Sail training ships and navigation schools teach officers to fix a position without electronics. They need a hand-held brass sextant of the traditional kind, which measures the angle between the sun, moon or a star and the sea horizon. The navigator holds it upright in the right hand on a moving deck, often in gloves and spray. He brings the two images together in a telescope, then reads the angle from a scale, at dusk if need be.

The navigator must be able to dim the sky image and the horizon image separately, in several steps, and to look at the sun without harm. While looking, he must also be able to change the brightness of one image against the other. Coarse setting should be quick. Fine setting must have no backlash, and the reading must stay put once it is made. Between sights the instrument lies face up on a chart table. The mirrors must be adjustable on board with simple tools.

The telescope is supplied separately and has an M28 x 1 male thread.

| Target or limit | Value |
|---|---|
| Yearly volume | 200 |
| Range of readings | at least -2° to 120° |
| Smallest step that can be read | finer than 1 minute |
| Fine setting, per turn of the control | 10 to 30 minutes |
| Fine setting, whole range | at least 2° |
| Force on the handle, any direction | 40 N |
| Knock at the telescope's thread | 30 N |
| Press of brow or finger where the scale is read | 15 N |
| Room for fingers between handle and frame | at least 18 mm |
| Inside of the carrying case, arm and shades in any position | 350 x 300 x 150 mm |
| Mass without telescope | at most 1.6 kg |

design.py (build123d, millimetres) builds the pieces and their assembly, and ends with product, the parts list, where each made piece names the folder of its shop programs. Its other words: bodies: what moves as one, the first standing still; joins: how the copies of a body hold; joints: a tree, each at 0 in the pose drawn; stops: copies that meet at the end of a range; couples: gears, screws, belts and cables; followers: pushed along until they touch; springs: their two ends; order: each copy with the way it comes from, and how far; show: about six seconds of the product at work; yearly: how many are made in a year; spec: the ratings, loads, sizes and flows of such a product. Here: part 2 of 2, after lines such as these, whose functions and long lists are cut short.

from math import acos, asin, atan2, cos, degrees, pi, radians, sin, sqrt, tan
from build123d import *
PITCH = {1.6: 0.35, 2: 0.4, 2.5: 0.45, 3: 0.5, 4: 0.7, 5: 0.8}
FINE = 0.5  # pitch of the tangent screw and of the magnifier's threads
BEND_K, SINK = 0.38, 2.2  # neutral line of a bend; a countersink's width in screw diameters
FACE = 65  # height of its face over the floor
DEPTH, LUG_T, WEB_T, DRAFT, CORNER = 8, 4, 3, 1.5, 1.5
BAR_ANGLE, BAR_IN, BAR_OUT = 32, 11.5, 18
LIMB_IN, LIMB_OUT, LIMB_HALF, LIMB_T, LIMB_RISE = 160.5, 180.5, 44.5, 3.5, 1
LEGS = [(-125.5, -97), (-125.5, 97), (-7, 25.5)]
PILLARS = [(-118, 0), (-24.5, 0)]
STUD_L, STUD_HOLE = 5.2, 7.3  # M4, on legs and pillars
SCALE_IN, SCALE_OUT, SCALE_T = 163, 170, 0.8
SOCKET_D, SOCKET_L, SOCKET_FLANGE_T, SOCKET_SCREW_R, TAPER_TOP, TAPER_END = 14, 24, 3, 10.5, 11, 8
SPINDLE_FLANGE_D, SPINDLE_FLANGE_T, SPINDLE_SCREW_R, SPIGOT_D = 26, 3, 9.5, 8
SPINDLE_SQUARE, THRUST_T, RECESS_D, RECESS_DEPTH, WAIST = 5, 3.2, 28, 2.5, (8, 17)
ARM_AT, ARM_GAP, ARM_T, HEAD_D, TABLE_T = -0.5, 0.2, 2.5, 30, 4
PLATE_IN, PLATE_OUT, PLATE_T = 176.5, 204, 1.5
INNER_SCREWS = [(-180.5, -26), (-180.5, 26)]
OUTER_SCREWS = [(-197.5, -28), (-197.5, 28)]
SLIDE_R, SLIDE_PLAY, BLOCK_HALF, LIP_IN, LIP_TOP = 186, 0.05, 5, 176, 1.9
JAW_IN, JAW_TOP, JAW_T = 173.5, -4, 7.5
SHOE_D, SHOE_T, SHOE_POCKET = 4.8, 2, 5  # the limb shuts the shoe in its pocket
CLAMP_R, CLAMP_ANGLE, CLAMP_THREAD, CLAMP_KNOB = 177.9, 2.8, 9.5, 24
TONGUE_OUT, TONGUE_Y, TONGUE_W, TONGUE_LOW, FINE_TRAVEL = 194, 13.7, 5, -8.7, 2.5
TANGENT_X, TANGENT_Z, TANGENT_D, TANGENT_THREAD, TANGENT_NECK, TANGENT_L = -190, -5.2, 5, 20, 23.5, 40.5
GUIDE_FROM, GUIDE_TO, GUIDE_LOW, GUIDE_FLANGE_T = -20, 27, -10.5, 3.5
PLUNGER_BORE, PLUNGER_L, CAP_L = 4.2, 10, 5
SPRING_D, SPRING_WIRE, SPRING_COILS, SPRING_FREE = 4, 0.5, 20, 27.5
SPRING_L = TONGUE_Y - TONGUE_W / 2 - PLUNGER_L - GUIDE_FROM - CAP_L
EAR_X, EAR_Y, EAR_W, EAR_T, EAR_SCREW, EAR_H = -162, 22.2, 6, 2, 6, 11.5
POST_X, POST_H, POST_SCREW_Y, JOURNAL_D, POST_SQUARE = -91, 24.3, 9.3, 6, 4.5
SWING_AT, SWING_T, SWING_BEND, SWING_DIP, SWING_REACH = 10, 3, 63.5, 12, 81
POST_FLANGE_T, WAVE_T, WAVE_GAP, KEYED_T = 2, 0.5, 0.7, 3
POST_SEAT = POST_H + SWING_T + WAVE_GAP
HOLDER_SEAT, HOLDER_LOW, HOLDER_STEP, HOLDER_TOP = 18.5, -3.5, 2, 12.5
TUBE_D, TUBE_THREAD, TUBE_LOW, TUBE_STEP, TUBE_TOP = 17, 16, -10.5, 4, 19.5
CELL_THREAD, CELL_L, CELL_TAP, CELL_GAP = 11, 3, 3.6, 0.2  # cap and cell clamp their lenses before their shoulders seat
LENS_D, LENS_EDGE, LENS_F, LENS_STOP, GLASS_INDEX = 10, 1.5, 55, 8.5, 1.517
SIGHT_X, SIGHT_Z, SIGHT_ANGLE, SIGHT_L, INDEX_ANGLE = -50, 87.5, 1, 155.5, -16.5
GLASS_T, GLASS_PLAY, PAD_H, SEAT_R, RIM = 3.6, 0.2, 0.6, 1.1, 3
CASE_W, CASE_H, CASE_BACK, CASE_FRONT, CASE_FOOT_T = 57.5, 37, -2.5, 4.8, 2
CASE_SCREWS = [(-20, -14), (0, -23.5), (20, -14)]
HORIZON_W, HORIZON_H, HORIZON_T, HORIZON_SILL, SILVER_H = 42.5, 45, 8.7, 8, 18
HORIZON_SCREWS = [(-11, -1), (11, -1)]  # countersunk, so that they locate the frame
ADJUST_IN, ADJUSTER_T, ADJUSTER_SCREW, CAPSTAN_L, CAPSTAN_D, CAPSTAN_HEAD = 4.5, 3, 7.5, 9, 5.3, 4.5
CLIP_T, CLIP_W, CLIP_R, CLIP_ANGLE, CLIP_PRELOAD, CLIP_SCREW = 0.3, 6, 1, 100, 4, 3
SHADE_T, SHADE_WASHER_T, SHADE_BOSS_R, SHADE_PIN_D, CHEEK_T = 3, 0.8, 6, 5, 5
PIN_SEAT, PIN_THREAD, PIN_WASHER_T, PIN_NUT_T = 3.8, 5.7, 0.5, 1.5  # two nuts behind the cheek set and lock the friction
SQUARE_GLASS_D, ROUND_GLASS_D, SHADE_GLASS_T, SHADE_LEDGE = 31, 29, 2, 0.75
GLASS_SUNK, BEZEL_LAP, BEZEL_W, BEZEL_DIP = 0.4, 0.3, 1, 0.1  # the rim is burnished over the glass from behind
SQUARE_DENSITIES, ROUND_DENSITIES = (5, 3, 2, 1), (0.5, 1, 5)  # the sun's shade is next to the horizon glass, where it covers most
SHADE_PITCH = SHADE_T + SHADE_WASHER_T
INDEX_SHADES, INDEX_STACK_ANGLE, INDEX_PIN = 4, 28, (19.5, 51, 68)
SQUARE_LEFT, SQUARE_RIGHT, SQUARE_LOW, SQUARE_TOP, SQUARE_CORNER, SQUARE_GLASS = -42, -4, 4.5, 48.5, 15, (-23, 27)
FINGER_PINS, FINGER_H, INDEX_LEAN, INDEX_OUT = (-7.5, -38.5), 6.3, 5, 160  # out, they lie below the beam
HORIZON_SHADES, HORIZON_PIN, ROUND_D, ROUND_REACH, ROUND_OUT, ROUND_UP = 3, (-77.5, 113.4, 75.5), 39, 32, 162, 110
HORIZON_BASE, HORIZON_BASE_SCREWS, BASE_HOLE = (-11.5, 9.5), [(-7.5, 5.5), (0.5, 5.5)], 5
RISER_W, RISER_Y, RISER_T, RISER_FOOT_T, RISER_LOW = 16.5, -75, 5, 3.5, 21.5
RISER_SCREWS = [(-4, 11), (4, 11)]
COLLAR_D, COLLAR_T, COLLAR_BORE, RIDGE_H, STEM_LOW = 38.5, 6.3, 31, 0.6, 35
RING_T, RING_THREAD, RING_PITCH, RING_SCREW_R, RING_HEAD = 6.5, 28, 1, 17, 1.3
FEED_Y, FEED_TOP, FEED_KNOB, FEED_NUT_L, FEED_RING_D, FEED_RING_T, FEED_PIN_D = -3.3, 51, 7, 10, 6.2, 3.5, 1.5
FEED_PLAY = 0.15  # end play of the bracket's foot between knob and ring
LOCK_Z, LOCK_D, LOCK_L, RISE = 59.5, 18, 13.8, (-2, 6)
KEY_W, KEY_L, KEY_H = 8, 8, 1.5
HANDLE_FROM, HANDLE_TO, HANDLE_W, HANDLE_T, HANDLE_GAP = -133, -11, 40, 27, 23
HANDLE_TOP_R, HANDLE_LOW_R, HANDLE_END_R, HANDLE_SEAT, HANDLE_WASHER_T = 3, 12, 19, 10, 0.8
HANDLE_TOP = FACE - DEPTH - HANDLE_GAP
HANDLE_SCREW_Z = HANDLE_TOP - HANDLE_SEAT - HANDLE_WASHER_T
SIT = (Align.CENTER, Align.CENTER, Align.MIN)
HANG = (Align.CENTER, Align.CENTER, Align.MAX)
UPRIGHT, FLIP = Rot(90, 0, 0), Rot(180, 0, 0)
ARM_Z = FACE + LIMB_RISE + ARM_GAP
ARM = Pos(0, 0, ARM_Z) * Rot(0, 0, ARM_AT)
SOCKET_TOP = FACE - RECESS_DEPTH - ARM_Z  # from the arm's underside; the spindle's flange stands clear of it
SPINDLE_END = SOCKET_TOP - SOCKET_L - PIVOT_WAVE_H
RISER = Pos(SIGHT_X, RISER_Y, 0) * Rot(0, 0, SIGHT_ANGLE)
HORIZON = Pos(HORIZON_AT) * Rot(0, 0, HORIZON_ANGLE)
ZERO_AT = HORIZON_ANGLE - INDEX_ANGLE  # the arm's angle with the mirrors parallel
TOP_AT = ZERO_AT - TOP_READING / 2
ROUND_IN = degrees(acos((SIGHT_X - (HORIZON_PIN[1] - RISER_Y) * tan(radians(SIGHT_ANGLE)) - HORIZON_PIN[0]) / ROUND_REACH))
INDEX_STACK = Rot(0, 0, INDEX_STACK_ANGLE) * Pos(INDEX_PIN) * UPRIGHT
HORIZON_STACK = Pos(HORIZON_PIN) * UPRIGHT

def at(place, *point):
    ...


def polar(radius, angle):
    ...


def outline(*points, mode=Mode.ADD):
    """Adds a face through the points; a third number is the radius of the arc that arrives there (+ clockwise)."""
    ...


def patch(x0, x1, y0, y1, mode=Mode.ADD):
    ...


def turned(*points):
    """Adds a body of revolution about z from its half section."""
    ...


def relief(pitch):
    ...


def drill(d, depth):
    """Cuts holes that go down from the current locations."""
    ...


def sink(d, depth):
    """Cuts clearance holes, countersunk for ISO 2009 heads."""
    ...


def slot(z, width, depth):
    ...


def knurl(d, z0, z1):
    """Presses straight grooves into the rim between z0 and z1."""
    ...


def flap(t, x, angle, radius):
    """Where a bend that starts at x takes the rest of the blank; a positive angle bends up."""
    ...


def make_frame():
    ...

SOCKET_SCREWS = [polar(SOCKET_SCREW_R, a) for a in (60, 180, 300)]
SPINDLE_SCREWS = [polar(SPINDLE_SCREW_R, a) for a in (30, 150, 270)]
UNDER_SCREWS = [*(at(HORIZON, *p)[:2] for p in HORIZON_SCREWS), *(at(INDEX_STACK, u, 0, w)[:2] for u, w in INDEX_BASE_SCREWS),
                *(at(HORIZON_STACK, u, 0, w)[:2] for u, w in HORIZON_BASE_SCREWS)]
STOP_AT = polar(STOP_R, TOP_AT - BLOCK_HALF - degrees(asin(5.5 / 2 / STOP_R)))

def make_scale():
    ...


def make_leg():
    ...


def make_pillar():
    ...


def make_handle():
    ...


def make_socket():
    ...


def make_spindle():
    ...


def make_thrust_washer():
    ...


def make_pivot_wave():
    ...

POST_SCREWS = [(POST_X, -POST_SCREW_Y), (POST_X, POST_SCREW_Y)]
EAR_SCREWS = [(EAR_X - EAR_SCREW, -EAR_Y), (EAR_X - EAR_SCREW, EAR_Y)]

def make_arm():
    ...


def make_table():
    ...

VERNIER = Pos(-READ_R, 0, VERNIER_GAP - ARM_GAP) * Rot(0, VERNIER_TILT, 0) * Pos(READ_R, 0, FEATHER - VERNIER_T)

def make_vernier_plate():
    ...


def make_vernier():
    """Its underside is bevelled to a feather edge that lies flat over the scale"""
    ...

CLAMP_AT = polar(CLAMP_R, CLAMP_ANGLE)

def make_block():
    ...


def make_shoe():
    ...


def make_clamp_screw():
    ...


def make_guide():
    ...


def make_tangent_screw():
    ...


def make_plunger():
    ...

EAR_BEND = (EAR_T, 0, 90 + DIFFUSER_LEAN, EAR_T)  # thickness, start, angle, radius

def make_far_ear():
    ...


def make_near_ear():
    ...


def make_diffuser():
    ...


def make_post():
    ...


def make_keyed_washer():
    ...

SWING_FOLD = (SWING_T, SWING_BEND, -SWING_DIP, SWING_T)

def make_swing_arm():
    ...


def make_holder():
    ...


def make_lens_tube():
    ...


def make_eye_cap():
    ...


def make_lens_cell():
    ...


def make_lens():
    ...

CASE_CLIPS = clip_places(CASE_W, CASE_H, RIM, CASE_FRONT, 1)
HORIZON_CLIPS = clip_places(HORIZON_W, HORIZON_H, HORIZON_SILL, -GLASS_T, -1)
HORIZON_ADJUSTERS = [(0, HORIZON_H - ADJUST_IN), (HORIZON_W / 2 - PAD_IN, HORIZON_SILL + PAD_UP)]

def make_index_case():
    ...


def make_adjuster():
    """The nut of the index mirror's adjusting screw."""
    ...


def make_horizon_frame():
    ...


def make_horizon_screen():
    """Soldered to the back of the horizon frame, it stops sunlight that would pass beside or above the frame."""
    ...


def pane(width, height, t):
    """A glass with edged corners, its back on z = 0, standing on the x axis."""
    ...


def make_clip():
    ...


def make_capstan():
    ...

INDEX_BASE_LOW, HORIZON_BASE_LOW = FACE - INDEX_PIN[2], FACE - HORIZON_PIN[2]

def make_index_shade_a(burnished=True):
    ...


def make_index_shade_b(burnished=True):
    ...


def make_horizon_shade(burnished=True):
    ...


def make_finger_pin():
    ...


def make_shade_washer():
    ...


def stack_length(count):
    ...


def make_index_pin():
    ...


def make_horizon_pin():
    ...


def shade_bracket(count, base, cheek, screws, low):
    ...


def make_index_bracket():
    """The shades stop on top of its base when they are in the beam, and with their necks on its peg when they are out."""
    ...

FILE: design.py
def make_horizon_bracket():
    """The necks of the shades stop on the ledge when they are in the beam, and on the base when they are out."""
    (left, right), low, top, r = HORIZON_BASE, HORIZON_BASE_LOW, -SHADE_BOSS_R - 0.2, SHADE_BOSS_R
    slope, ledge = radians(ROUND_IN + ROUND_OUT - 180), right - 2
    stop = ledge * tan(slope) - r / cos(slope)
    foot = [(left, top), (left, low), (right, low), (right, stop)]
    return shade_bracket(HORIZON_SHADES, [*foot, (ledge, stop), (ledge - 3.2, top, 4)], [*foot, polar(r, -150), (*polar(r, -27), -r)],
                         HORIZON_BASE_SCREWS, low)


# Rising collar; the bracket and the collar have their origin on the floor, under the face on which the stem slides
KEY_Z = STEM_LOW + FEED_NUT_L / 2


def make_riser():
    top = FACE + RISER_FOOT_T
    with BuildPart() as riser:
        with BuildSketch(Plane.YZ):
            outline((-8.5, RISER_LOW), (RISER_T, RISER_LOW), (RISER_T, FACE), (26, FACE), (26, top), (0, top), (0, RISER_LOW + RISER_FOOT_T),
                    (-8.5, RISER_LOW + RISER_FOOT_T))
        extrude(amount=RISER_W / 2, both=True)
        split(bisect_by=Plane((RISER_W / 2, 26, 0), z_dir=(-sin(radians(BAR_ANGLE)), cos(radians(BAR_ANGLE)), 0)), keep=Keep.BOTTOM)
        with BuildSketch(Plane.XZ):
            with Locations((0, KEY_Z + sum(RISE) / 2)):
                RectangleRounded(KEY_W + SLIDE_PLAY, KEY_L + RISE[1] - RISE[0], 2.1)
        extrude(amount=-KEY_H - 0.2, mode=Mode.SUBTRACT)
        with Locations(Pos(0, 0, LOCK_Z) * UPRIGHT):
            drill(4, RISER_T)
        with Locations((0, FEED_Y, RISER_LOW + RISER_FOOT_T)):
            drill(4.05, RISER_FOOT_T)
        with Locations([(*p, top) for p in RISER_SCREWS]):
            sink(3, RISER_FOOT_T)
    return riser.part


def make_collar():
    with BuildPart() as collar:
        with BuildSketch(Plane.XZ):
            patch(-RISER_W / 2, RISER_W / 2, STEM_LOW, SIGHT_Z)
            with Locations((0, SIGHT_Z)):
                Circle(COLLAR_D / 2)
                Circle(COLLAR_BORE / 2, mode=Mode.SUBTRACT)
            with Locations((0, (STEM_LOW + FEED_NUT_L + LOCK_Z - RISE[0] + 2.5) / 2)):
                SlotOverall(LOCK_Z - RISE[0] + 2.5 - STEM_LOW - FEED_NUT_L, 4.3, rotation=90, mode=Mode.SUBTRACT)
        extrude(amount=COLLAR_T)
        with BuildSketch(Plane.XZ.offset(COLLAR_T)):  # two ridges, on which the threaded ring rocks
            with Locations((-RING_SCREW_R - 0.3, SIGHT_Z), (RING_SCREW_R + 0.3, SIGHT_Z)):
                Rectangle(2.5, 2)
        extrude(amount=RIDGE_H)
        with BuildSketch(Plane.XZ):
            with Locations((0, KEY_Z)):
                RectangleRounded(KEY_W, KEY_L, 2.1)
        extrude(amount=-KEY_H)
        with Locations([Pos(0, -COLLAR_T, SIGHT_Z + side * RING_SCREW_R) * UPRIGHT for side in (1, -1)]):
            drill(1.6, COLLAR_T)
        with Locations(Pos(0, FEED_Y, STEM_LOW) * FLIP):
            drill(4, FEED_NUT_L + 2)
    return collar.part


RING_END = -RIDGE_H - COLLAR_T


def make_threaded_ring():
    crest, root = (RING_THREAD - RING_PITCH) / 2, RING_THREAD / 2
    half = RING_PITCH / 16 + (root - crest + 0.1) * tan(radians(30))
    with BuildPart() as groove:  # the telescope's thread, M28 x 1
        with BuildSketch(Plane.XZ):
            outline((crest - 0.1, -half), (root, -RING_PITCH / 16), (root, RING_PITCH / 16), (crest - 0.1, half))
        sweep(path=Helix(RING_PITCH, RING_PITCH, root, mode=Mode.PRIVATE), is_frenet=True)
    with BuildPart() as ring:
        turned((crest, RING_END), (COLLAR_BORE / 2 - 0.2, RING_END), (COLLAR_BORE / 2 - 0.2, 0), (COLLAR_D / 2, 0), (COLLAR_D / 2, RING_T - 0.3),
               (COLLAR_D / 2 - 0.3, RING_T), (crest, RING_T))
        for turn in range(-1, round((RING_T - RING_END) / RING_PITCH) + 1):
            add(Pos(0, 0, RING_END + turn * RING_PITCH) * groove.part, mode=Mode.SUBTRACT)
        with Locations((0, RING_SCREW_R, RING_T), (0, -RING_SCREW_R, RING_T)):
            CounterBoreHole(0.9, 1.6, RING_HEAD, RING_T)
    return ring.part


FEED_PIN_Z = RISER_FOOT_T + FEED_PLAY + FEED_RING_T / 2


def make_feed_screw():
    top = FEED_TOP - RISER_LOW
    with BuildPart() as screw:
        turned((0, -FEED_KNOB), (13, -FEED_KNOB), (13.5, 0.5 - FEED_KNOB), (13.5, 3 - FEED_KNOB), (13, 3.5 - FEED_KNOB), (4, 0, -20), (2, 0),
               (2, top - 0.5), (1.5, top), (0, top))
        with Locations(Pos(0, 0, FEED_PIN_Z) * Rot(0, 90, 0)):
            Hole(FEED_PIN_D / 2)
    return screw.part


def make_feed_ring():
    with BuildPart() as ring:
        Cylinder(FEED_RING_D / 2, FEED_RING_T)
        Hole(4.05 / 2)
        with Locations(Rot(0, 90, 0)):
            Hole(FEED_PIN_D / 2)
    return ring.part


def make_lock_screw():
    tip = -COLLAR_T - RISER_T
    with BuildPart() as screw:
        turned((0, tip), (1.5, tip), (2, tip + 0.5), (2, 0), (6, 0), (6, 1), (4, 1), (4, 4), (2.8, 4), (2.8, 7.5), (7, LOCK_L - 2.6, 4.5),
               (LOCK_D / 2, LOCK_L - 2.6), (LOCK_D / 2, LOCK_L - 0.4), (LOCK_D / 2 - 0.4, LOCK_L), (0, LOCK_L))
        knurl(LOCK_D, LOCK_L - 3, LOCK_L)
    return screw.part


# Bought parts
HEADS = {("ISO 1207", 1.6): (3, 1.1), ("ISO 1207", 3): (5.5, 2), ("ISO 1207", 4): (7, 2.6), ("ISO 1580", 2): (4, 1.3), ("ISO 1580", 2.5): (5, 1.5),
         ("ISO 2009", 2): (3.8, 0), ("ISO 2009", 2.5): (4.7, 0), ("ISO 2009", 3): (5.5, 0), ("DIN 921", 3): (8, 1.8)}  # width, height above the work
SCREWS = {"Socket screw": ("ISO 1207", 3, 8), "Horizon screw": ("ISO 2009", 3, 10), "Case screw": ("ISO 1207", 4, 6),
          "Handle screw": ("ISO 1207", 4, 16), "Ring screw": ("ISO 1207", 1.6, 10), "Adjuster screw": ("ISO 1207", 1.6, 6),
          "Spindle screw": ("ISO 2009", 2.5, 8), "Post screw": ("ISO 2009", 2, 5), "Bracket screw": ("ISO 2009", 3, 8),
          "Plate screw": ("ISO 1580", 2.5, 4), "Guide screw": ("ISO 1580", 2.5, 5), "Clip screw": ("ISO 1580", 2, 3),
          "Diffuser screw": ("ISO 1580", 2, 4), "Cap screw": ("DIN 921", 3, 5), "Stop screw": ("ISO 1207", 3, 3)}


def make_screw(standard, d, length):
    with BuildPart() as screw:
        across, top = HEADS[standard, d]
        if standard == "ISO 2009":  # drawn flush; it sinks 0.15 at most
            head = [(d / 2, (1 - SINK) * d / 2), (across / 2, (across - SINK * d) / 2), (across / 2, top)]
        else:
            edge = top * (0.15 if standard == "ISO 1207" else 0.5)
            head = [(d / 2, 0), (across / 2, 0), (across / 2, top - edge), (across / 2 - edge, top, -edge)]
        turned((0, -length), (d / 2, -length), *head, (0, top))
        slot(top, d / 4, d / 4)
    return screw.part


def tube(outer, inner, length):
    with BuildPart() as ring:
        Cylinder(outer / 2, length, align=SIT)
        Hole(inner / 2)
    return ring.part


def make_nut():
    with BuildPart() as nut:
        with BuildSketch():
            RegularPolygon(5.5 / 2, 6, major_radius=False)
        extrude(amount=PIN_NUT_T)
        Hole(1.5)
    return nut.part


def make_spring():
    return tube(SPRING_D, SPRING_D - 2 * SPRING_WIRE, SPRING_L)


PIVOT_END = ARM * Pos(0, 0, SPINDLE_END) * FLIP
TANGENT = ARM * Pos(TANGENT_X, 0, TANGENT_Z) * Rot(-90, 0, 0)
CLAMP = ARM * Rot(0, 0, CLAMP_ANGLE) * Pos(-CLAMP_R, 0, -ARM_GAP - LIMB_T - SHOE_T)
POST = ARM * Pos(POST_X, 0, ARM_T)
SWING = POST * Pos(0, 0, POST_H) * Rot(0, 0, 180 + SWING_AT)
EYE = SWING * flap(*SWING_FOLD) * Pos(SWING_REACH, 0, SWING_T)
CASE = ARM * Pos(0, 0, ARM_T + TABLE_T) * Rot(0, 0, INDEX_ANGLE)
ADJUSTER = CASE * Pos(0, CASE_BACK, CASE_H - ADJUST_IN) * UPRIGHT
RING = RISER * Pos(0, -COLLAR_T - RIDGE_H, SIGHT_Z) * UPRIGHT
FEED = RISER * Pos(0, FEED_Y, RISER_LOW)
LOCK = RISER * Pos(0, -COLLAR_T, LOCK_Z) * UPRIGHT

CLIPS = [CASE * p for p in CASE_CLIPS] + [HORIZON * p for p in HORIZON_CLIPS]
SQUARES = [INDEX_STACK * Pos(0, 0, SHADE_WASHER_T + k * SHADE_PITCH) * Rot(0, 0, INDEX_LEAN * (k == INDEX_SHADES - 1)) for k in range(INDEX_SHADES)]
ROUNDS = [HORIZON_STACK * Pos(0, 0, SHADE_WASHER_T + k * SHADE_PITCH) * Rot(0, 0, ROUND_OUT) for k in range(HORIZON_SHADES)]

STACKS = [(INDEX_STACK, INDEX_SHADES), (HORIZON_STACK, HORIZON_SHADES)]
FILTERS = [*(place * Pos(*SQUARE_GLASS, GLASS_SUNK) for place in SQUARES), *(place * Pos(ROUND_REACH, 0, GLASS_SUNK) for place in ROUNDS)]

if __name__ == "__main__":
    screw = {name: make_screw(*size) for name, size in SCREWS.items()}
    leg, pillar, lens, clip, capstan = make_leg(), make_pillar(), make_lens(), make_clip(), make_capstan()
    finger_pin, shade_washer, nut = make_finger_pin(), make_shade_washer(), make_nut()
    shade_a, shade_b, horizon_shade = make_index_shade_a(), make_index_shade_b(), make_horizon_shade()
    index_filter, horizon_filter = (Cylinder(d / 2, SHADE_GLASS_T, align=SIT) for d in (SQUARE_GLASS_D, ROUND_GLASS_D))
    assembly = Compound(children=[
        Pos(0, 0, FACE) * make_frame(),  # Frame-1
        Pos(0, 0, FACE + LIMB_RISE - SCALE_T) * make_scale(),  # Scale-1
        *[Pos(p) * leg for p in LEGS],  # Leg
        *[Pos(*p, HANDLE_TOP) * pillar for p in PILLARS],  # Pillar
        Pos(0, 0, HANDLE_TOP) * make_handle(),  # Handle-1
        *[Pos(*p, HANDLE_SCREW_Z) * tube(9, 4.3, HANDLE_WASHER_T) for p in PILLARS],  # Handle washer
        *[Pos(*p, HANDLE_SCREW_Z) * FLIP * screw["Handle screw"] for p in PILLARS],  # Handle screw
        Pos(*STOP_AT, FACE + LIMB_RISE - LIMB_T) * FLIP * screw["Stop screw"],  # Stop screw-1
        Pos(0, 0, ARM_Z + SOCKET_TOP) * make_socket(),  # Socket-1
        *[Pos(*p, FACE - DEPTH - SOCKET_FLANGE_T) * FLIP * screw["Socket screw"] for p in SOCKET_SCREWS],  # Socket screw
        ARM * make_spindle(),  # Spindle-1
        *[ARM * Pos(*p, -SPINDLE_FLANGE_T) * FLIP * screw["Spindle screw"] for p in SPINDLE_SCREWS],  # Spindle screw
        ARM * Pos(0, 0, SPINDLE_END) * make_pivot_wave(),  # Pivot wave washer-1
        PIVOT_END * make_thrust_washer(),  # Thrust washer-1
        PIVOT_END * Pos(0, 0, THRUST_T) * screw["Cap screw"],  # Cap screw-1
        ARM * make_arm(),  # Index arm-1
        ARM * Pos(0, 0, ARM_T) * make_table(),  # Mirror table-1
        ARM * Pos(0, 0, ARM_T) * make_vernier_plate(),  # Vernier plate-1
        ARM * VERNIER * make_vernier(),  # Vernier-1
        *[ARM * Pos(*p, ARM_T + PLATE_T) * Rot(0, 0, 40) * screw["Plate screw"] for p in INNER_SCREWS],  # Plate screw
        *[ARM * Pos(*p, ARM_T + PLATE_T) * screw["Guide screw"] for p in OUTER_SCREWS],  # Guide screw
        ARM * make_block(),  # Sliding block-1
        CLAMP * make_shoe(),  # Clamp shoe-1
        CLAMP * make_clamp_screw(),  # Clamp screw-1
        ARM * make_guide(),  # Guide-1
        TANGENT * Pos(0, 0, TONGUE_Y + TONGUE_W / 2) * make_tangent_screw(),  # Tangent screw-1
        TANGENT * Pos(0, 0, TONGUE_Y - TONGUE_W / 2 - PLUNGER_L) * make_plunger(),  # Plunger-1
        TANGENT * Pos(0, 0, GUIDE_FROM + CAP_L) * make_spring(),  # Spring-1
        TANGENT * Pos(0, 0, GUIDE_FROM) * FLIP * Cylinder(2.5, CAP_L, align=HANG),  # Spring cap-1
        ARM * Pos(EAR_X, -EAR_Y, ARM_T) * make_near_ear(),  # Near diffuser bracket-1
        ARM * Pos(EAR_X, EAR_Y, ARM_T) * make_far_ear(),  # Far diffuser bracket-1
        ARM * Pos(EAR_X, 0, ARM_T) * flap(*EAR_BEND) * Pos(0.6, 0, 0) * make_diffuser(),  # Diffuser-1
        POST * make_post(),  # Post-1
        *[ARM * Pos(p) * FLIP * screw["Post screw"] for p in POST_SCREWS],  # Post screw
        SWING * make_swing_arm(),  # Swing arm-1
        POST * Pos(0, 0, POST_H + SWING_T) * tube(12, 6.4, WAVE_T),  # Post wave washer-1
        POST * Pos(0, 0, POST_SEAT) * make_keyed_washer(),  # Keyed washer-1
        POST * Pos(0, 0, POST_SEAT + KEYED_T) * Rot(0, 0, 50) * screw["Cap screw"],  # Cap screw-2
        EYE * make_holder(),  # Lens holder-1
        EYE * make_lens_tube(),  # Lens tube-1
        EYE * Pos(0, 0, TUBE_TOP + CELL_GAP) * make_eye_cap(),  # Eye cap-1
        EYE * Pos(0, 0, TUBE_LOW - CELL_GAP) * FLIP * make_lens_cell(),  # Lens cell-1
        EYE * Pos(0, 0, TUBE_TOP + CELL_GAP - CELL_L) * FLIP * lens,  # Lens-1
        EYE * Pos(0, 0, TUBE_LOW - CELL_GAP + CELL_L) * lens,  # Lens-2
        CASE * make_index_case(),  # Index mirror case-1
        *[CASE * Pos(*p, CASE_FOOT_T) * Rot(0, 0, a) * screw["Case screw"] for p, a in zip(CASE_SCREWS, (0, 130, 10))],  # Case screw
        CASE * Pos(0, CASE_FRONT, RIM + GLASS_PLAY / 2) * UPRIGHT * pane(CASE_W, CASE_H - 2 * RIM, GLASS_T),  # Index mirror-1
        ADJUSTER * make_adjuster(),  # Adjuster plate-1
        ADJUSTER * Pos(0, -ADJUSTER_SCREW, ADJUSTER_T) * screw["Adjuster screw"],  # Adjuster screw-1
        ADJUSTER * Pos(0, 0, CASE_BACK - CASE_FRONT + GLASS_T) * capstan,  # Capstan screw-1
        HORIZON * make_horizon_frame(),  # Horizon frame-1
        HORIZON * Pos(0, HORIZON_T - GLASS_T, 0) * UPRIGHT * make_horizon_screen(),  # Horizon screen-1
        *[HORIZON * Pos(*p, -LUG_T) * FLIP * screw["Horizon screw"] for p in HORIZON_SCREWS],  # Horizon screw
        HORIZON * Pos(0, 0, HORIZON_SILL + GLASS_PLAY / 2) * UPRIGHT * pane(HORIZON_W, HORIZON_H - RIM - HORIZON_SILL, GLASS_T),  # Horizon glass-1
        *[HORIZON * Pos(x, 0, z) * Rot(-90, 0, 0) * capstan for x, z in HORIZON_ADJUSTERS],  # Capstan screw
        *[place * clip for place in CLIPS],  # Mirror clip
        *[place * Pos(0, 0, CLIP_T) * screw["Clip screw"] for place in CLIPS],  # Clip screw
        *[ARM * Pos(*p, ARM_T + EAR_T) * screw["Diffuser screw"] for p in EAR_SCREWS],  # Diffuser screw
        INDEX_STACK * make_index_bracket(),  # Index shade bracket-1
        HORIZON_STACK * make_horizon_bracket(),  # Horizon shade bracket-1
        INDEX_STACK * make_index_pin(),  # Index shade pin-1
        HORIZON_STACK * make_horizon_pin(),  # Horizon shade pin-1
        *[stack * Pos(0, 0, k * SHADE_PITCH) * shade_washer for stack, count in STACKS for k in range(count + 1)],  # Shade washer
        *[stack * Pos(0, 0, stack_length(count)) * tube(10, 5.3, WAVE_T) for stack, count in STACKS],  # Shade wave washer
        *[stack * Pos(0, 0, -CHEEK_T) * FLIP * tube(7, 3.2, PIN_WASHER_T) for stack, _ in STACKS],  # Pin washer
        *[stack * Pos(0, 0, -CHEEK_T - PIN_WASHER_T - k * PIN_NUT_T) * FLIP * nut for stack, _ in STACKS for k in (0, 1)],  # Pin nut
        *[place * shade_a for place in SQUARES[1::2]],  # Index shade A
        *[place * shade_b for place in SQUARES[::2]],  # Index shade B
        *[place * horizon_shade for place in ROUNDS],  # Horizon shade
        FILTERS[0] * index_filter,  # Index shade glass ND5-1
        FILTERS[1] * index_filter,  # Index shade glass ND3-1
        FILTERS[2] * index_filter,  # Index shade glass ND2-1
        FILTERS[3] * index_filter,  # Index shade glass ND1-1
        FILTERS[4] * horizon_filter,  # Horizon shade glass ND0.5-1
        FILTERS[5] * horizon_filter,  # Horizon shade glass ND1-1
        FILTERS[6] * horizon_filter,  # Horizon shade glass ND5-1
        *[place * Pos(FINGER_PINS[1 - k % 2], SQUARE_TOP, SHADE_T / 2) * Rot(-90, 0, 0) * finger_pin for k, place in enumerate(SQUARES)],  # Finger pin
        RISER * make_riser(),  # Rising bracket-1
        *[RISER * Pos(*p, FACE + RISER_FOOT_T) * screw["Bracket screw"] for p in RISER_SCREWS],  # Bracket screw
        *[Pos(*p, FACE - LUG_T) * FLIP * screw["Bracket screw"] for p in UNDER_SCREWS[2:]],  # Bracket screw
        RISER * make_collar(),  # Collar-1
        RING * make_threaded_ring(),  # Threaded ring-1
        *[RING * Pos(0, side * RING_SCREW_R, RING_T - RING_HEAD) * screw["Ring screw"] for side in (1, -1)],  # Ring screw
        FEED * make_feed_screw(),  # Feed screw-1
        FEED * Pos(0, 0, FEED_PIN_Z) * make_feed_ring(),  # Feed ring-1
        FEED * Pos(0, 0, FEED_PIN_Z) * Rot(0, 90, 0) * Pos(0, 0, -3) * Cylinder(FEED_PIN_D / 2, 6, align=SIT),  # Feed pin-1
        LOCK * make_lock_screw(),  # Lock screw-1
    ])

BRIGHT, BROWN, DARK, BLACK = "brass", "#96705a brass", "#4f4735 brass", "#2a2824 brass"
MADE = {
    "brass CC754S": {"Frame": BRIGHT},
    "brass C260": {"Swing arm": BRIGHT, "Index arm": BROWN, "Vernier plate": BROWN, "Horizon screen": BLACK,
                   **dict.fromkeys(["Mirror table", "Near diffuser bracket", "Far diffuser bracket", "Adjuster plate", "Index shade A",
                                    "Index shade B", "Horizon shade"], DARK)},
    "brass C360": {"Horizon frame": BLACK,
                   **dict.fromkeys(["Leg", "Pillar", "Socket", "Thrust washer", "Sliding block", "Guide", "Plunger",
                                    "Lens holder", "Lens tube", "Lens cell", "Collar", "Threaded ring", "Lock screw"], BRIGHT),
                   **dict.fromkeys(["Clamp screw", "Tangent screw", "Keyed washer", "Capstan screw", "Finger pin", "Index shade pin",
                                    "Horizon shade pin", "Feed ring"], BROWN),
                   **dict.fromkeys(["Post", "Eye cap", "Index mirror case", "Index shade bracket", "Horizon shade bracket",
                                    "Rising bracket", "Feed screw"], DARK)},
    "phosphor bronze": {"Spindle": "bronze", "Mirror clip": "#4f4735 bronze", "Shade washer": "bronze", "Clamp shoe": "bronze"},
    "nickel silver": {"Scale": "nickel silver", "Vernier": "nickel silver"},
    "stainless steel 304": {"Spring": "stainless steel"},
    "mahogany": {"Handle": "#4a2a22 mahogany"},
}
GRADES = {f"{kind} shade glass ND{density}": f"{'solar filter glass, ultraviolet and infrared blocked,' if density > 4 else 'neutral filter glass'} {d} x {SHADE_GLASS_T}, optical density {density}, faces parallel within 5 seconds"
          for kind, d, densities in (("Index", SQUARE_GLASS_D, SQUARE_DENSITIES), ("Horizon", ROUND_GLASS_D, ROUND_DENSITIES)) for density in densities}
GLASS = {"Index mirror": ("plane mirror 51.3 x 30.8 x 3.6, silvered at the back", "chrome"),
         "Horizon glass": ("horizon glass 36.3 x 33.8 x 3.6, half silvered", "clear"),
         **{name: (sold, "gloss black") for name, sold in GRADES.items()},
         "Diffuser": ("ground glass 41.5 x 17.5 x 1.2", "#b4b4a8 matt"),
         "Lens": (f"singlet lens {LENS_D} mm, plano-convex, f {LENS_F} mm", "clear")}
pieces = {name: {"folder": name.lower().replace(" ", "_"), "material": material, "finish": finish} for material, names in MADE.items()
          for name, finish in names.items()}
pieces |= {name: {"bought": sold, "material": "glass", "finish": finish} for name, (sold, finish) in GLASS.items()}
pieces |= {name: {"bought": f"slotted brass screw {standard} M{d}x{length}", "material": "brass", "finish": BROWN,
                  "threads": [{"male": True, "d": d, "pitch": PITCH[d], "from": [0, 0, -0.6 * d * (standard == "ISO 2009")], "to": [0, 0, -length]}]}
                  for name, (standard, d, length) in SCREWS.items()}
pieces |= {name: {"bought": sold, "material": "brass", "finish": BROWN}
           for name, sold in (("Handle washer", "ISO7089 M4"), ("Pin washer", "ISO7089 M3"), ("Pin nut", "ISO4035 M3"))}
pieces |= {name: {"bought": sold, "material": "stainless steel", "finish": "stainless steel"}
           for name, sold in (("Spring cap", "ISO4026 M5x5"), ("Post wave washer", "DIN137 M6"), ("Shade wave washer", "DIN137 M5"),
                              ("Feed pin", f"slotted spring pin ISO 8752 {FEED_PIN_D} x 6"))}
pieces["Pivot wave washer"] = {"bought": "wave spring washer 8 x 14 x 0.15, for 8 mm shaft, 25 N", "material": "stainless spring steel 301",
                               "finish": "stainless steel", "flexible": True}
pieces["Mirror clip"]["flexible"] = True
for name in ("Index shade A", "Index shade B", "Horizon shade"):
    pieces[name]["set"] = True


def thread(d, start, end, male=False, pitch=None):
    return {"male": male, "d": d, "pitch": pitch or PITCH[d], "from": start, "to": end}


def axial(d, start, end, male=True, pitch=None):
    return thread(d, (0, 0, start), (0, 0, end), male, pitch)

for name, threads in {
    "Frame": [thread(4, (*p, -DEPTH), (*p, STUD_L + 1 - DEPTH)) for p in LEGS + PILLARS],
    "Leg": [axial(4, FACE - DEPTH, FACE - DEPTH + STUD_L)],
    "Pillar": [axial(4, HANDLE_GAP, HANDLE_GAP + STUD_L), axial(4, 0, 8, False)],
    "Sliding block": [thread(4, (*CLAMP_AT, JAW_TOP - SHOE_T), (*CLAMP_AT, JAW_TOP - JAW_T))],
    "Clamp screw": [axial(4, -9, 0)],
    "Guide": [thread(TANGENT_D, (TANGENT_X, TONGUE_Y + TONGUE_W, TANGENT_Z), (TANGENT_X, GUIDE_TO, TANGENT_Z), pitch=FINE)],
    "Tangent screw": [axial(TANGENT_D, 2, TANGENT_THREAD, pitch=FINE)],
    "Lens holder": [axial(TUBE_THREAD, -3.5, 2, False, FINE)],
    "Lens tube": [axial(TUBE_THREAD, -3.5, 3, pitch=FINE), axial(CELL_THREAD, TUBE_TOP - CELL_L, TUBE_TOP, False, FINE),
                  axial(CELL_THREAD, TUBE_LOW, TUBE_LOW + CELL_L, False, FINE)],
    "Eye cap": [axial(CELL_THREAD, -CELL_L, 0, pitch=FINE)],
    "Lens cell": [axial(CELL_THREAD, -CELL_L, 0, pitch=FINE)],
    "Capstan screw": [axial(2.5, 0, CAPSTAN_L)],
    "Adjuster plate": [axial(2.5, 0, ADJUSTER_T, False)],
    "Horizon frame": [thread(2.5, (x, PAD_H, z), (x, HORIZON_T - GLASS_T, z)) for x, z in HORIZON_ADJUSTERS],
    "Finger pin": [axial(1.6, -3, 0)],
    **{f"Index shade {k}": [thread(1.6, (u, SQUARE_TOP, SHADE_T / 2), (u, SQUARE_TOP - 3.5, SHADE_T / 2))] for k, u in zip("AB", FINGER_PINS)},
    **{f"{k} shade pin": [axial(3, -PIN_SEAT - PIN_THREAD, -PIN_SEAT - relief(PITCH[3]))] for k in ("Index", "Horizon")},
    "Collar": [thread(4, (0, FEED_Y, STEM_LOW), (0, FEED_Y, STEM_LOW + FEED_NUT_L))],
    "Threaded ring": [axial(RING_THREAD, RING_END, RING_T, False, RING_PITCH)],
    "Feed screw": [axial(4, 9, FEED_TOP - RISER_LOW)],
    "Rising bracket": [thread(4, (0, 0, LOCK_Z), (0, RISER_T, LOCK_Z))],
    "Lock screw": [axial(4, -COLLAR_T - RISER_T, -3)],
}.items():
    pieces[name]["threads"] = threads


def copies(name, *numbers):
    return [f"{name}-{k}" for k in numbers]


def along(place, *direction):
    return tuple(Vector(at(place, *(direction or (0, 0, 1)))) - place.position)


def joint(name, kind, on, moves, place, **more):
    return {"name": name, "type": kind, "on": on, "moves": moves, "at": at(place, 0, 0, 0), "axis": along(place), **more}


def put(names, way=(0, 0, 1), travel=40):
    return {"put": [names] if isinstance(names, str) else names, "from": along(way) if isinstance(way, Location) else way, "travel": travel}


def group(name, *steps):
    return {"group": name, "steps": list(steps)}


def clip_steps(first):
    """Three clips and their screws, from the one numbered first."""
    return [put(f"{name}-{k + 1}", CLIPS[k], 15) for k in range(first - 1, first + 2) for name in ("Mirror clip", "Clip screw")]


# name of the joint, frame, glass and finger pin, place, number of the washer behind it
FILTER_COPIES = [f"{name}-1" for name in GRADES]
SHADES = [*((f"index shade {k + 1}", f"Index shade {'BA'[k % 2]}-{k // 2 + 1}", [FILTER_COPIES[k], f"Finger pin-{k + 1}"], SQUARES[k], k + 1)
            for k in range(INDEX_SHADES)),
          *((f"horizon shade {k + 1}", f"Horizon shade-{k + 1}", [FILTER_COPIES[INDEX_SHADES + k]], ROUNDS[k], INDEX_SHADES + k + 2)
            for k in range(HORIZON_SHADES))]


def stack_steps(kind, number, shades, stack):
    steps = [{"put": [f"{kind} shade pin-1"]}, put(f"Shade wave washer-{number}", stack * FLIP), put(f"Shade washer-{shades[-1][-1] + 1}", stack * FLIP)]
    for name, *_, washer in reversed(shades):
        steps += [put("@" + name, stack * FLIP), put(f"Shade washer-{washer}", stack * FLIP)]
    steps += [put(name, stack * FLIP, 15) for name in (f"{kind} shade bracket-1", f"Pin washer-{number}", *copies("Pin nut", 2 * number - 1, 2 * number))]
    return [group(f"{kind} stack", *steps), put(f"@{kind} stack", travel=60), put(copies("Bracket screw", 2 * number + 1, 2 * number + 2), DOWN)]


DOWN, NEAR = (0, 0, -1), along(RISER, 0, -1, 0)
SWING_RANGE, MAGNIFIER_RANGE = [TOP_AT - ARM_AT, 37], [-21.8, 1.8]  # the vernier reads from -5 to 137 degrees
FINE_RANGE = degrees(FINE_TRAVEL / TONGUE_OUT)
SHADES_IN, SHADES_UP = ({name: angle - ROUND_OUT for name, *_ in SHADES[INDEX_SHADES:]} for angle in (ROUND_IN, ROUND_UP))
SQUARE_RANGES = [[-INDEX_OUT - lean, INDEX_LEAN - lean] for lean in (0, 0, 0, INDEX_LEAN)]
SPRING_ENDS = [at(TANGENT, 0, 0, GUIDE_FROM + CAP_L + z) for z in (0, SPRING_L)]

product = {
    "name": "Brass vernier sextant",
    "yearly": 200,
    "pieces": pieces,
    "bodies": {
        # Capstan screws, ring screws and pin nuts are set once and then stand, so they have no joints
        "frame": ["Frame-1"],
        "block": ["Sliding block-1", "Clamp shoe-1"],  # the shoe drops 0.3 with the clamp screw
        "clamp": ["Clamp screw-1"],
        "arm": [*(f"{name}-1" for name in ("Index arm", "Spindle", "Pivot wave washer", "Thrust washer", "Mirror table", "Vernier plate", "Vernier", "Guide", "Spring",
                                           "Spring cap", "Near diffuser bracket", "Far diffuser bracket", "Diffuser", "Post", "Post wave washer",
                                           "Keyed washer", "Index mirror case", "Index mirror", "Adjuster plate", "Adjuster screw", "Capstan screw")),
                *(copy for name in ("Cap screw", "Plate screw", "Guide screw", "Post screw", "Diffuser screw") for copy in copies(name, 1, 2)),
                *(copy for name in ("Spindle screw", "Case screw", "Mirror clip", "Clip screw") for copy in copies(name, 1, 2, 3))],
        "tangent": ["Tangent screw-1"],
        "plunger": ["Plunger-1"],
        "magnifier": ["Swing arm-1", "Lens holder-1"],
        "eyepiece": ["Lens tube-1", "Eye cap-1", "Lens cell-1", "Lens-1", "Lens-2"],
        "collar": ["Collar-1", "Threaded ring-1", "Ring screw-1", "Ring screw-2"],
        "feed": ["Feed screw-1", "Feed ring-1", "Feed pin-1"],
        "lock": ["Lock screw-1"],
        **{name: [frame, *fittings] for name, frame, fittings, *_ in SHADES},
    },
    "joins": [["Scale-1", "Frame-1", "solder"], ["Vernier-1", "Vernier plate-1", "solder"], ["Lens holder-1", "Swing arm-1", "solder"],
              ["Feed pin-1", "Feed screw-1", "press"], ["Horizon screen-1", "Horizon frame-1", "solder"],
              ["Diffuser-1", "Near diffuser bracket-1", "glue"], ["Diffuser-1", "Far diffuser bracket-1", "glue"],
              *([frame, fittings[0], "stake"] for _, frame, fittings, *_ in SHADES)],
    "joints": [
        # The spindle is the bearing of both swing and fine, and the block only rides on the limb
        # For readings over 127 degrees the horizon shades stand up, clear of both the arm and the line of sight, and are not folded right down
        joint("swing", "hinge", "frame", "block", ARM, range=SWING_RANGE, after={"clamp": 120, **SHADES_UP}, holds_by=["Clamp shoe-1", "Frame-1"]),
        joint("clamp", "screw", "block", "clamp", CLAMP * FLIP, pitch=PITCH[4], range=[0, 4000], comes_out=True),
        joint("fine", "hinge", "block", "arm", ARM, range=[-FINE_RANGE, FINE_RANGE]),
        joint("tangent", "screw", "arm", "tangent", TANGENT, pitch=FINE, range=[-1700, 8000], comes_out=True),
        joint("plunger", "slide", "arm", "plunger", TANGENT, range=[-FINE_TRAVEL, FINE_TRAVEL]),
        joint("magnifier", "hinge", "arm", "magnifier", SWING, range=MAGNIFIER_RANGE, holds_by=["Post wave washer-1", "Swing arm-1"]),
        joint("focus", "screw", "magnifier", "eyepiece", EYE, pitch=FINE, range=[360 * (HOLDER_STEP - TUBE_STEP) / FINE, 5600], comes_out=True),
        joint("lock", "screw", "frame", "lock", LOCK, pitch=PITCH[4], range=[0, 2700], comes_out=True),
        joint("feed", "hinge", "frame", "feed", FEED * FLIP, range=[360 * z / PITCH[4] for z in RISE], after={"lock": 180}),
        joint("rise", "slide", "frame", "collar", FEED, range=RISE, after={"lock": 180}, holds_by=["Lock screw-1", "Collar-1"]),
        *(joint(name, "hinge", "frame", name, place, range=ends, holds_by=[f"Shade washer-{washer}", frame])
          for (name, frame, _, place, washer), ends in zip(SHADES, SQUARE_RANGES)),
        *(joint(name, "hinge", "frame", name, place, range=[SHADES_IN[name], 1], holds_by=[f"Shade washer-{washer}", frame])
          for name, frame, _, place, washer in SHADES[INDEX_SHADES:]),
    ],
    "stops": [{"joint": "swing", "at": SWING_RANGE[0], "between": ["Sliding block-1", "Stop screw-1"]},
              {"joint": "swing", "at": SWING_RANGE[1], "between": ["Index arm-1", "Rising bracket-1"]},
              *({"joint": "magnifier", "at": a, "between": ["Lens tube-1", f"{side} diffuser bracket-1"]}
                for a, side in zip(MAGNIFIER_RANGE, ("Far", "Near"))),
              *({"joint": name, "at": angle, "between": [frame, "Index shade bracket-1"]}
                for (name, frame, *_), ends in zip(SHADES, SQUARE_RANGES) for angle in ends),
              *({"joint": name, "at": SHADES_IN[name], "between": [frame, "Horizon shade bracket-1"]} for name, frame, *_ in SHADES[INDEX_SHADES:]),
              *({"joint": "rise", "at": z, "between": ["Collar-1", "Rising bracket-1"]} for z in RISE)],
    "couples": [{"follows": "rise", "drive": "feed", "ratio": PITCH[4] / 360, "between": ["Collar-1", "Feed screw-1"]}],
    "followers": [{"joint": "fine", "between": ["Tangent screw-1", "Sliding block-1"], "toward": 1},
                  {"joint": "plunger", "between": ["Plunger-1", "Sliding block-1"], "toward": 1}],
    "springs": [{"copy": "Spring-1", "from": ["arm", SPRING_ENDS[0]], "to": ["plunger", SPRING_ENDS[1]]}],
    "order": [
        {"put": ["Frame-1"]}, put("Scale-1"), put("Socket-1", DOWN), put(copies("Socket screw", 1, 2, 3) + ["Stop screw-1"], DOWN),
        put("Rising bracket-1"), put(copies("Bracket screw", 1, 2)),
        *(group(name, {"put": [frame]}, put(glass, place * FLIP), *(put(p, place * Rot(-90, 0, 0)) for p in pin))
          for name, frame, (glass, *pin), place, _ in SHADES),
        *stack_steps("Index", 1, SHADES[:INDEX_SHADES], INDEX_STACK), *stack_steps("Horizon", 2, SHADES[INDEX_SHADES:], HORIZON_STACK),
        group("horizon glass", {"put": ["Horizon frame-1"]}, put("Horizon screen-1", along(HORIZON, 0, 1, 0)),
              put(copies("Capstan screw", 2, 3), along(HORIZON, 0, 1, 0)),
              put("Horizon glass-1", HORIZON * UPRIGHT), *clip_steps(4)),
        put("@horizon glass", travel=60), put(copies("Horizon screw", 1, 2), DOWN),
        group("clamp", {"put": ["Sliding block-1"]}, put("Clamp shoe-1"), put("Clamp screw-1", DOWN)),
        put("@clamp", along(ARM, -1, 0, 0)),
        group("index mirror", {"put": ["Index mirror case-1"]}, put("Adjuster plate-1", ADJUSTER), put(["Adjuster screw-1", "Capstan screw-1"], ADJUSTER),
              put("Index mirror-1", ADJUSTER * FLIP), *clip_steps(1)),
        group("arm", {"put": ["Index arm-1"]}, put("Spindle-1", DOWN), put("Mirror table-1"), put(copies("Spindle screw", 1, 2, 3), DOWN),
              put("Post-1"), put(copies("Post screw", 1, 2), DOWN),
              put(["Near diffuser bracket-1", "Far diffuser bracket-1"]), put(copies("Diffuser screw", 1, 2)), put("Diffuser-1", (1, 0, 0.2))),
        put("@arm", travel=80), put("Pivot wave washer-1", DOWN), put("Thrust washer-1", DOWN), put("Cap screw-1", DOWN),
        {"put": ["Guide-1"], "path": [(0, 0, -12), (-30, 0, 0)]}, group("vernier", {"put": ["Vernier plate-1"]}, put("Vernier-1")), put("@vernier"),
        put(copies("Plate screw", 1, 2) + copies("Guide screw", 1, 2)),
        put("Tangent screw-1", TANGENT), *(put(f"{name}-1", TANGENT * FLIP, 50) for name in ("Plunger", "Spring", "Spring cap")),
        put("@index mirror"), put(copies("Case screw", 1, 2, 3)),
        put(copies("Leg", 1, 2, 3) + copies("Pillar", 1, 2), DOWN), put("Handle-1", DOWN), put(copies("Handle washer", 1, 2), DOWN),
        put(copies("Handle screw", 1, 2), DOWN),
        group("collar", {"put": ["Collar-1"]}, put("Threaded ring-1", NEAR), put(copies("Ring screw", 1, 2), NEAR)),
        put("@collar", NEAR), put("Feed ring-1", NEAR), put("Feed screw-1", DOWN), put("Feed pin-1", along(RISER, 1, 0, 0)), put("Lock screw-1", NEAR),
        group("eyepiece", {"put": ["Lens tube-1"]}, put("Lens-1", EYE), put("Eye cap-1", EYE), put("Lens-2", EYE * FLIP), put("Lens cell-1", EYE * FLIP)),
        group("magnifier", {"put": ["Swing arm-1"]}, put("Lens holder-1", EYE), put("@eyepiece", EYE)),
        put("@magnifier"), put("Post wave washer-1"), put("Keyed washer-1"), put("Cap screw-2"),
    ],
    "show": [
        {"move": {"clamp": 120, **SHADES_IN, "index shade 1": INDEX_LEAN, **{f"index shade {k + 1}": SQUARE_RANGES[k][0] for k in (1, 2, 3)}}, "seconds": 1.2},
        {"move": {"swing": ZERO_AT - ARM_AT}, "seconds": 1.2},
        {"move": {"swing": -20}, "seconds": 1.6},
        {"move": {"clamp": 0}, "seconds": 0.4},
        {"move": {"tangent": 1080}, "seconds": 1},
        {"move": {"magnifier": -14}, "seconds": 0.8},
    ],
    "spec": {"grams": 1600,
             "mates": [["Threaded ring-1", "M28x1"]],
             "loads": [{"on": "Handle-1", "newtons": 40}, {"on": "Tangent screw-1", "newtons": 30}, {"on": "Threaded ring-1", "newtons": 30},
                       {"on": "Eye cap-1", "newtons": 15}],
             "work": [{"drive": "feed", "by": "finger", "out": "rise", "travel": RISE[1] - RISE[0], "newtons": 5}]},
}
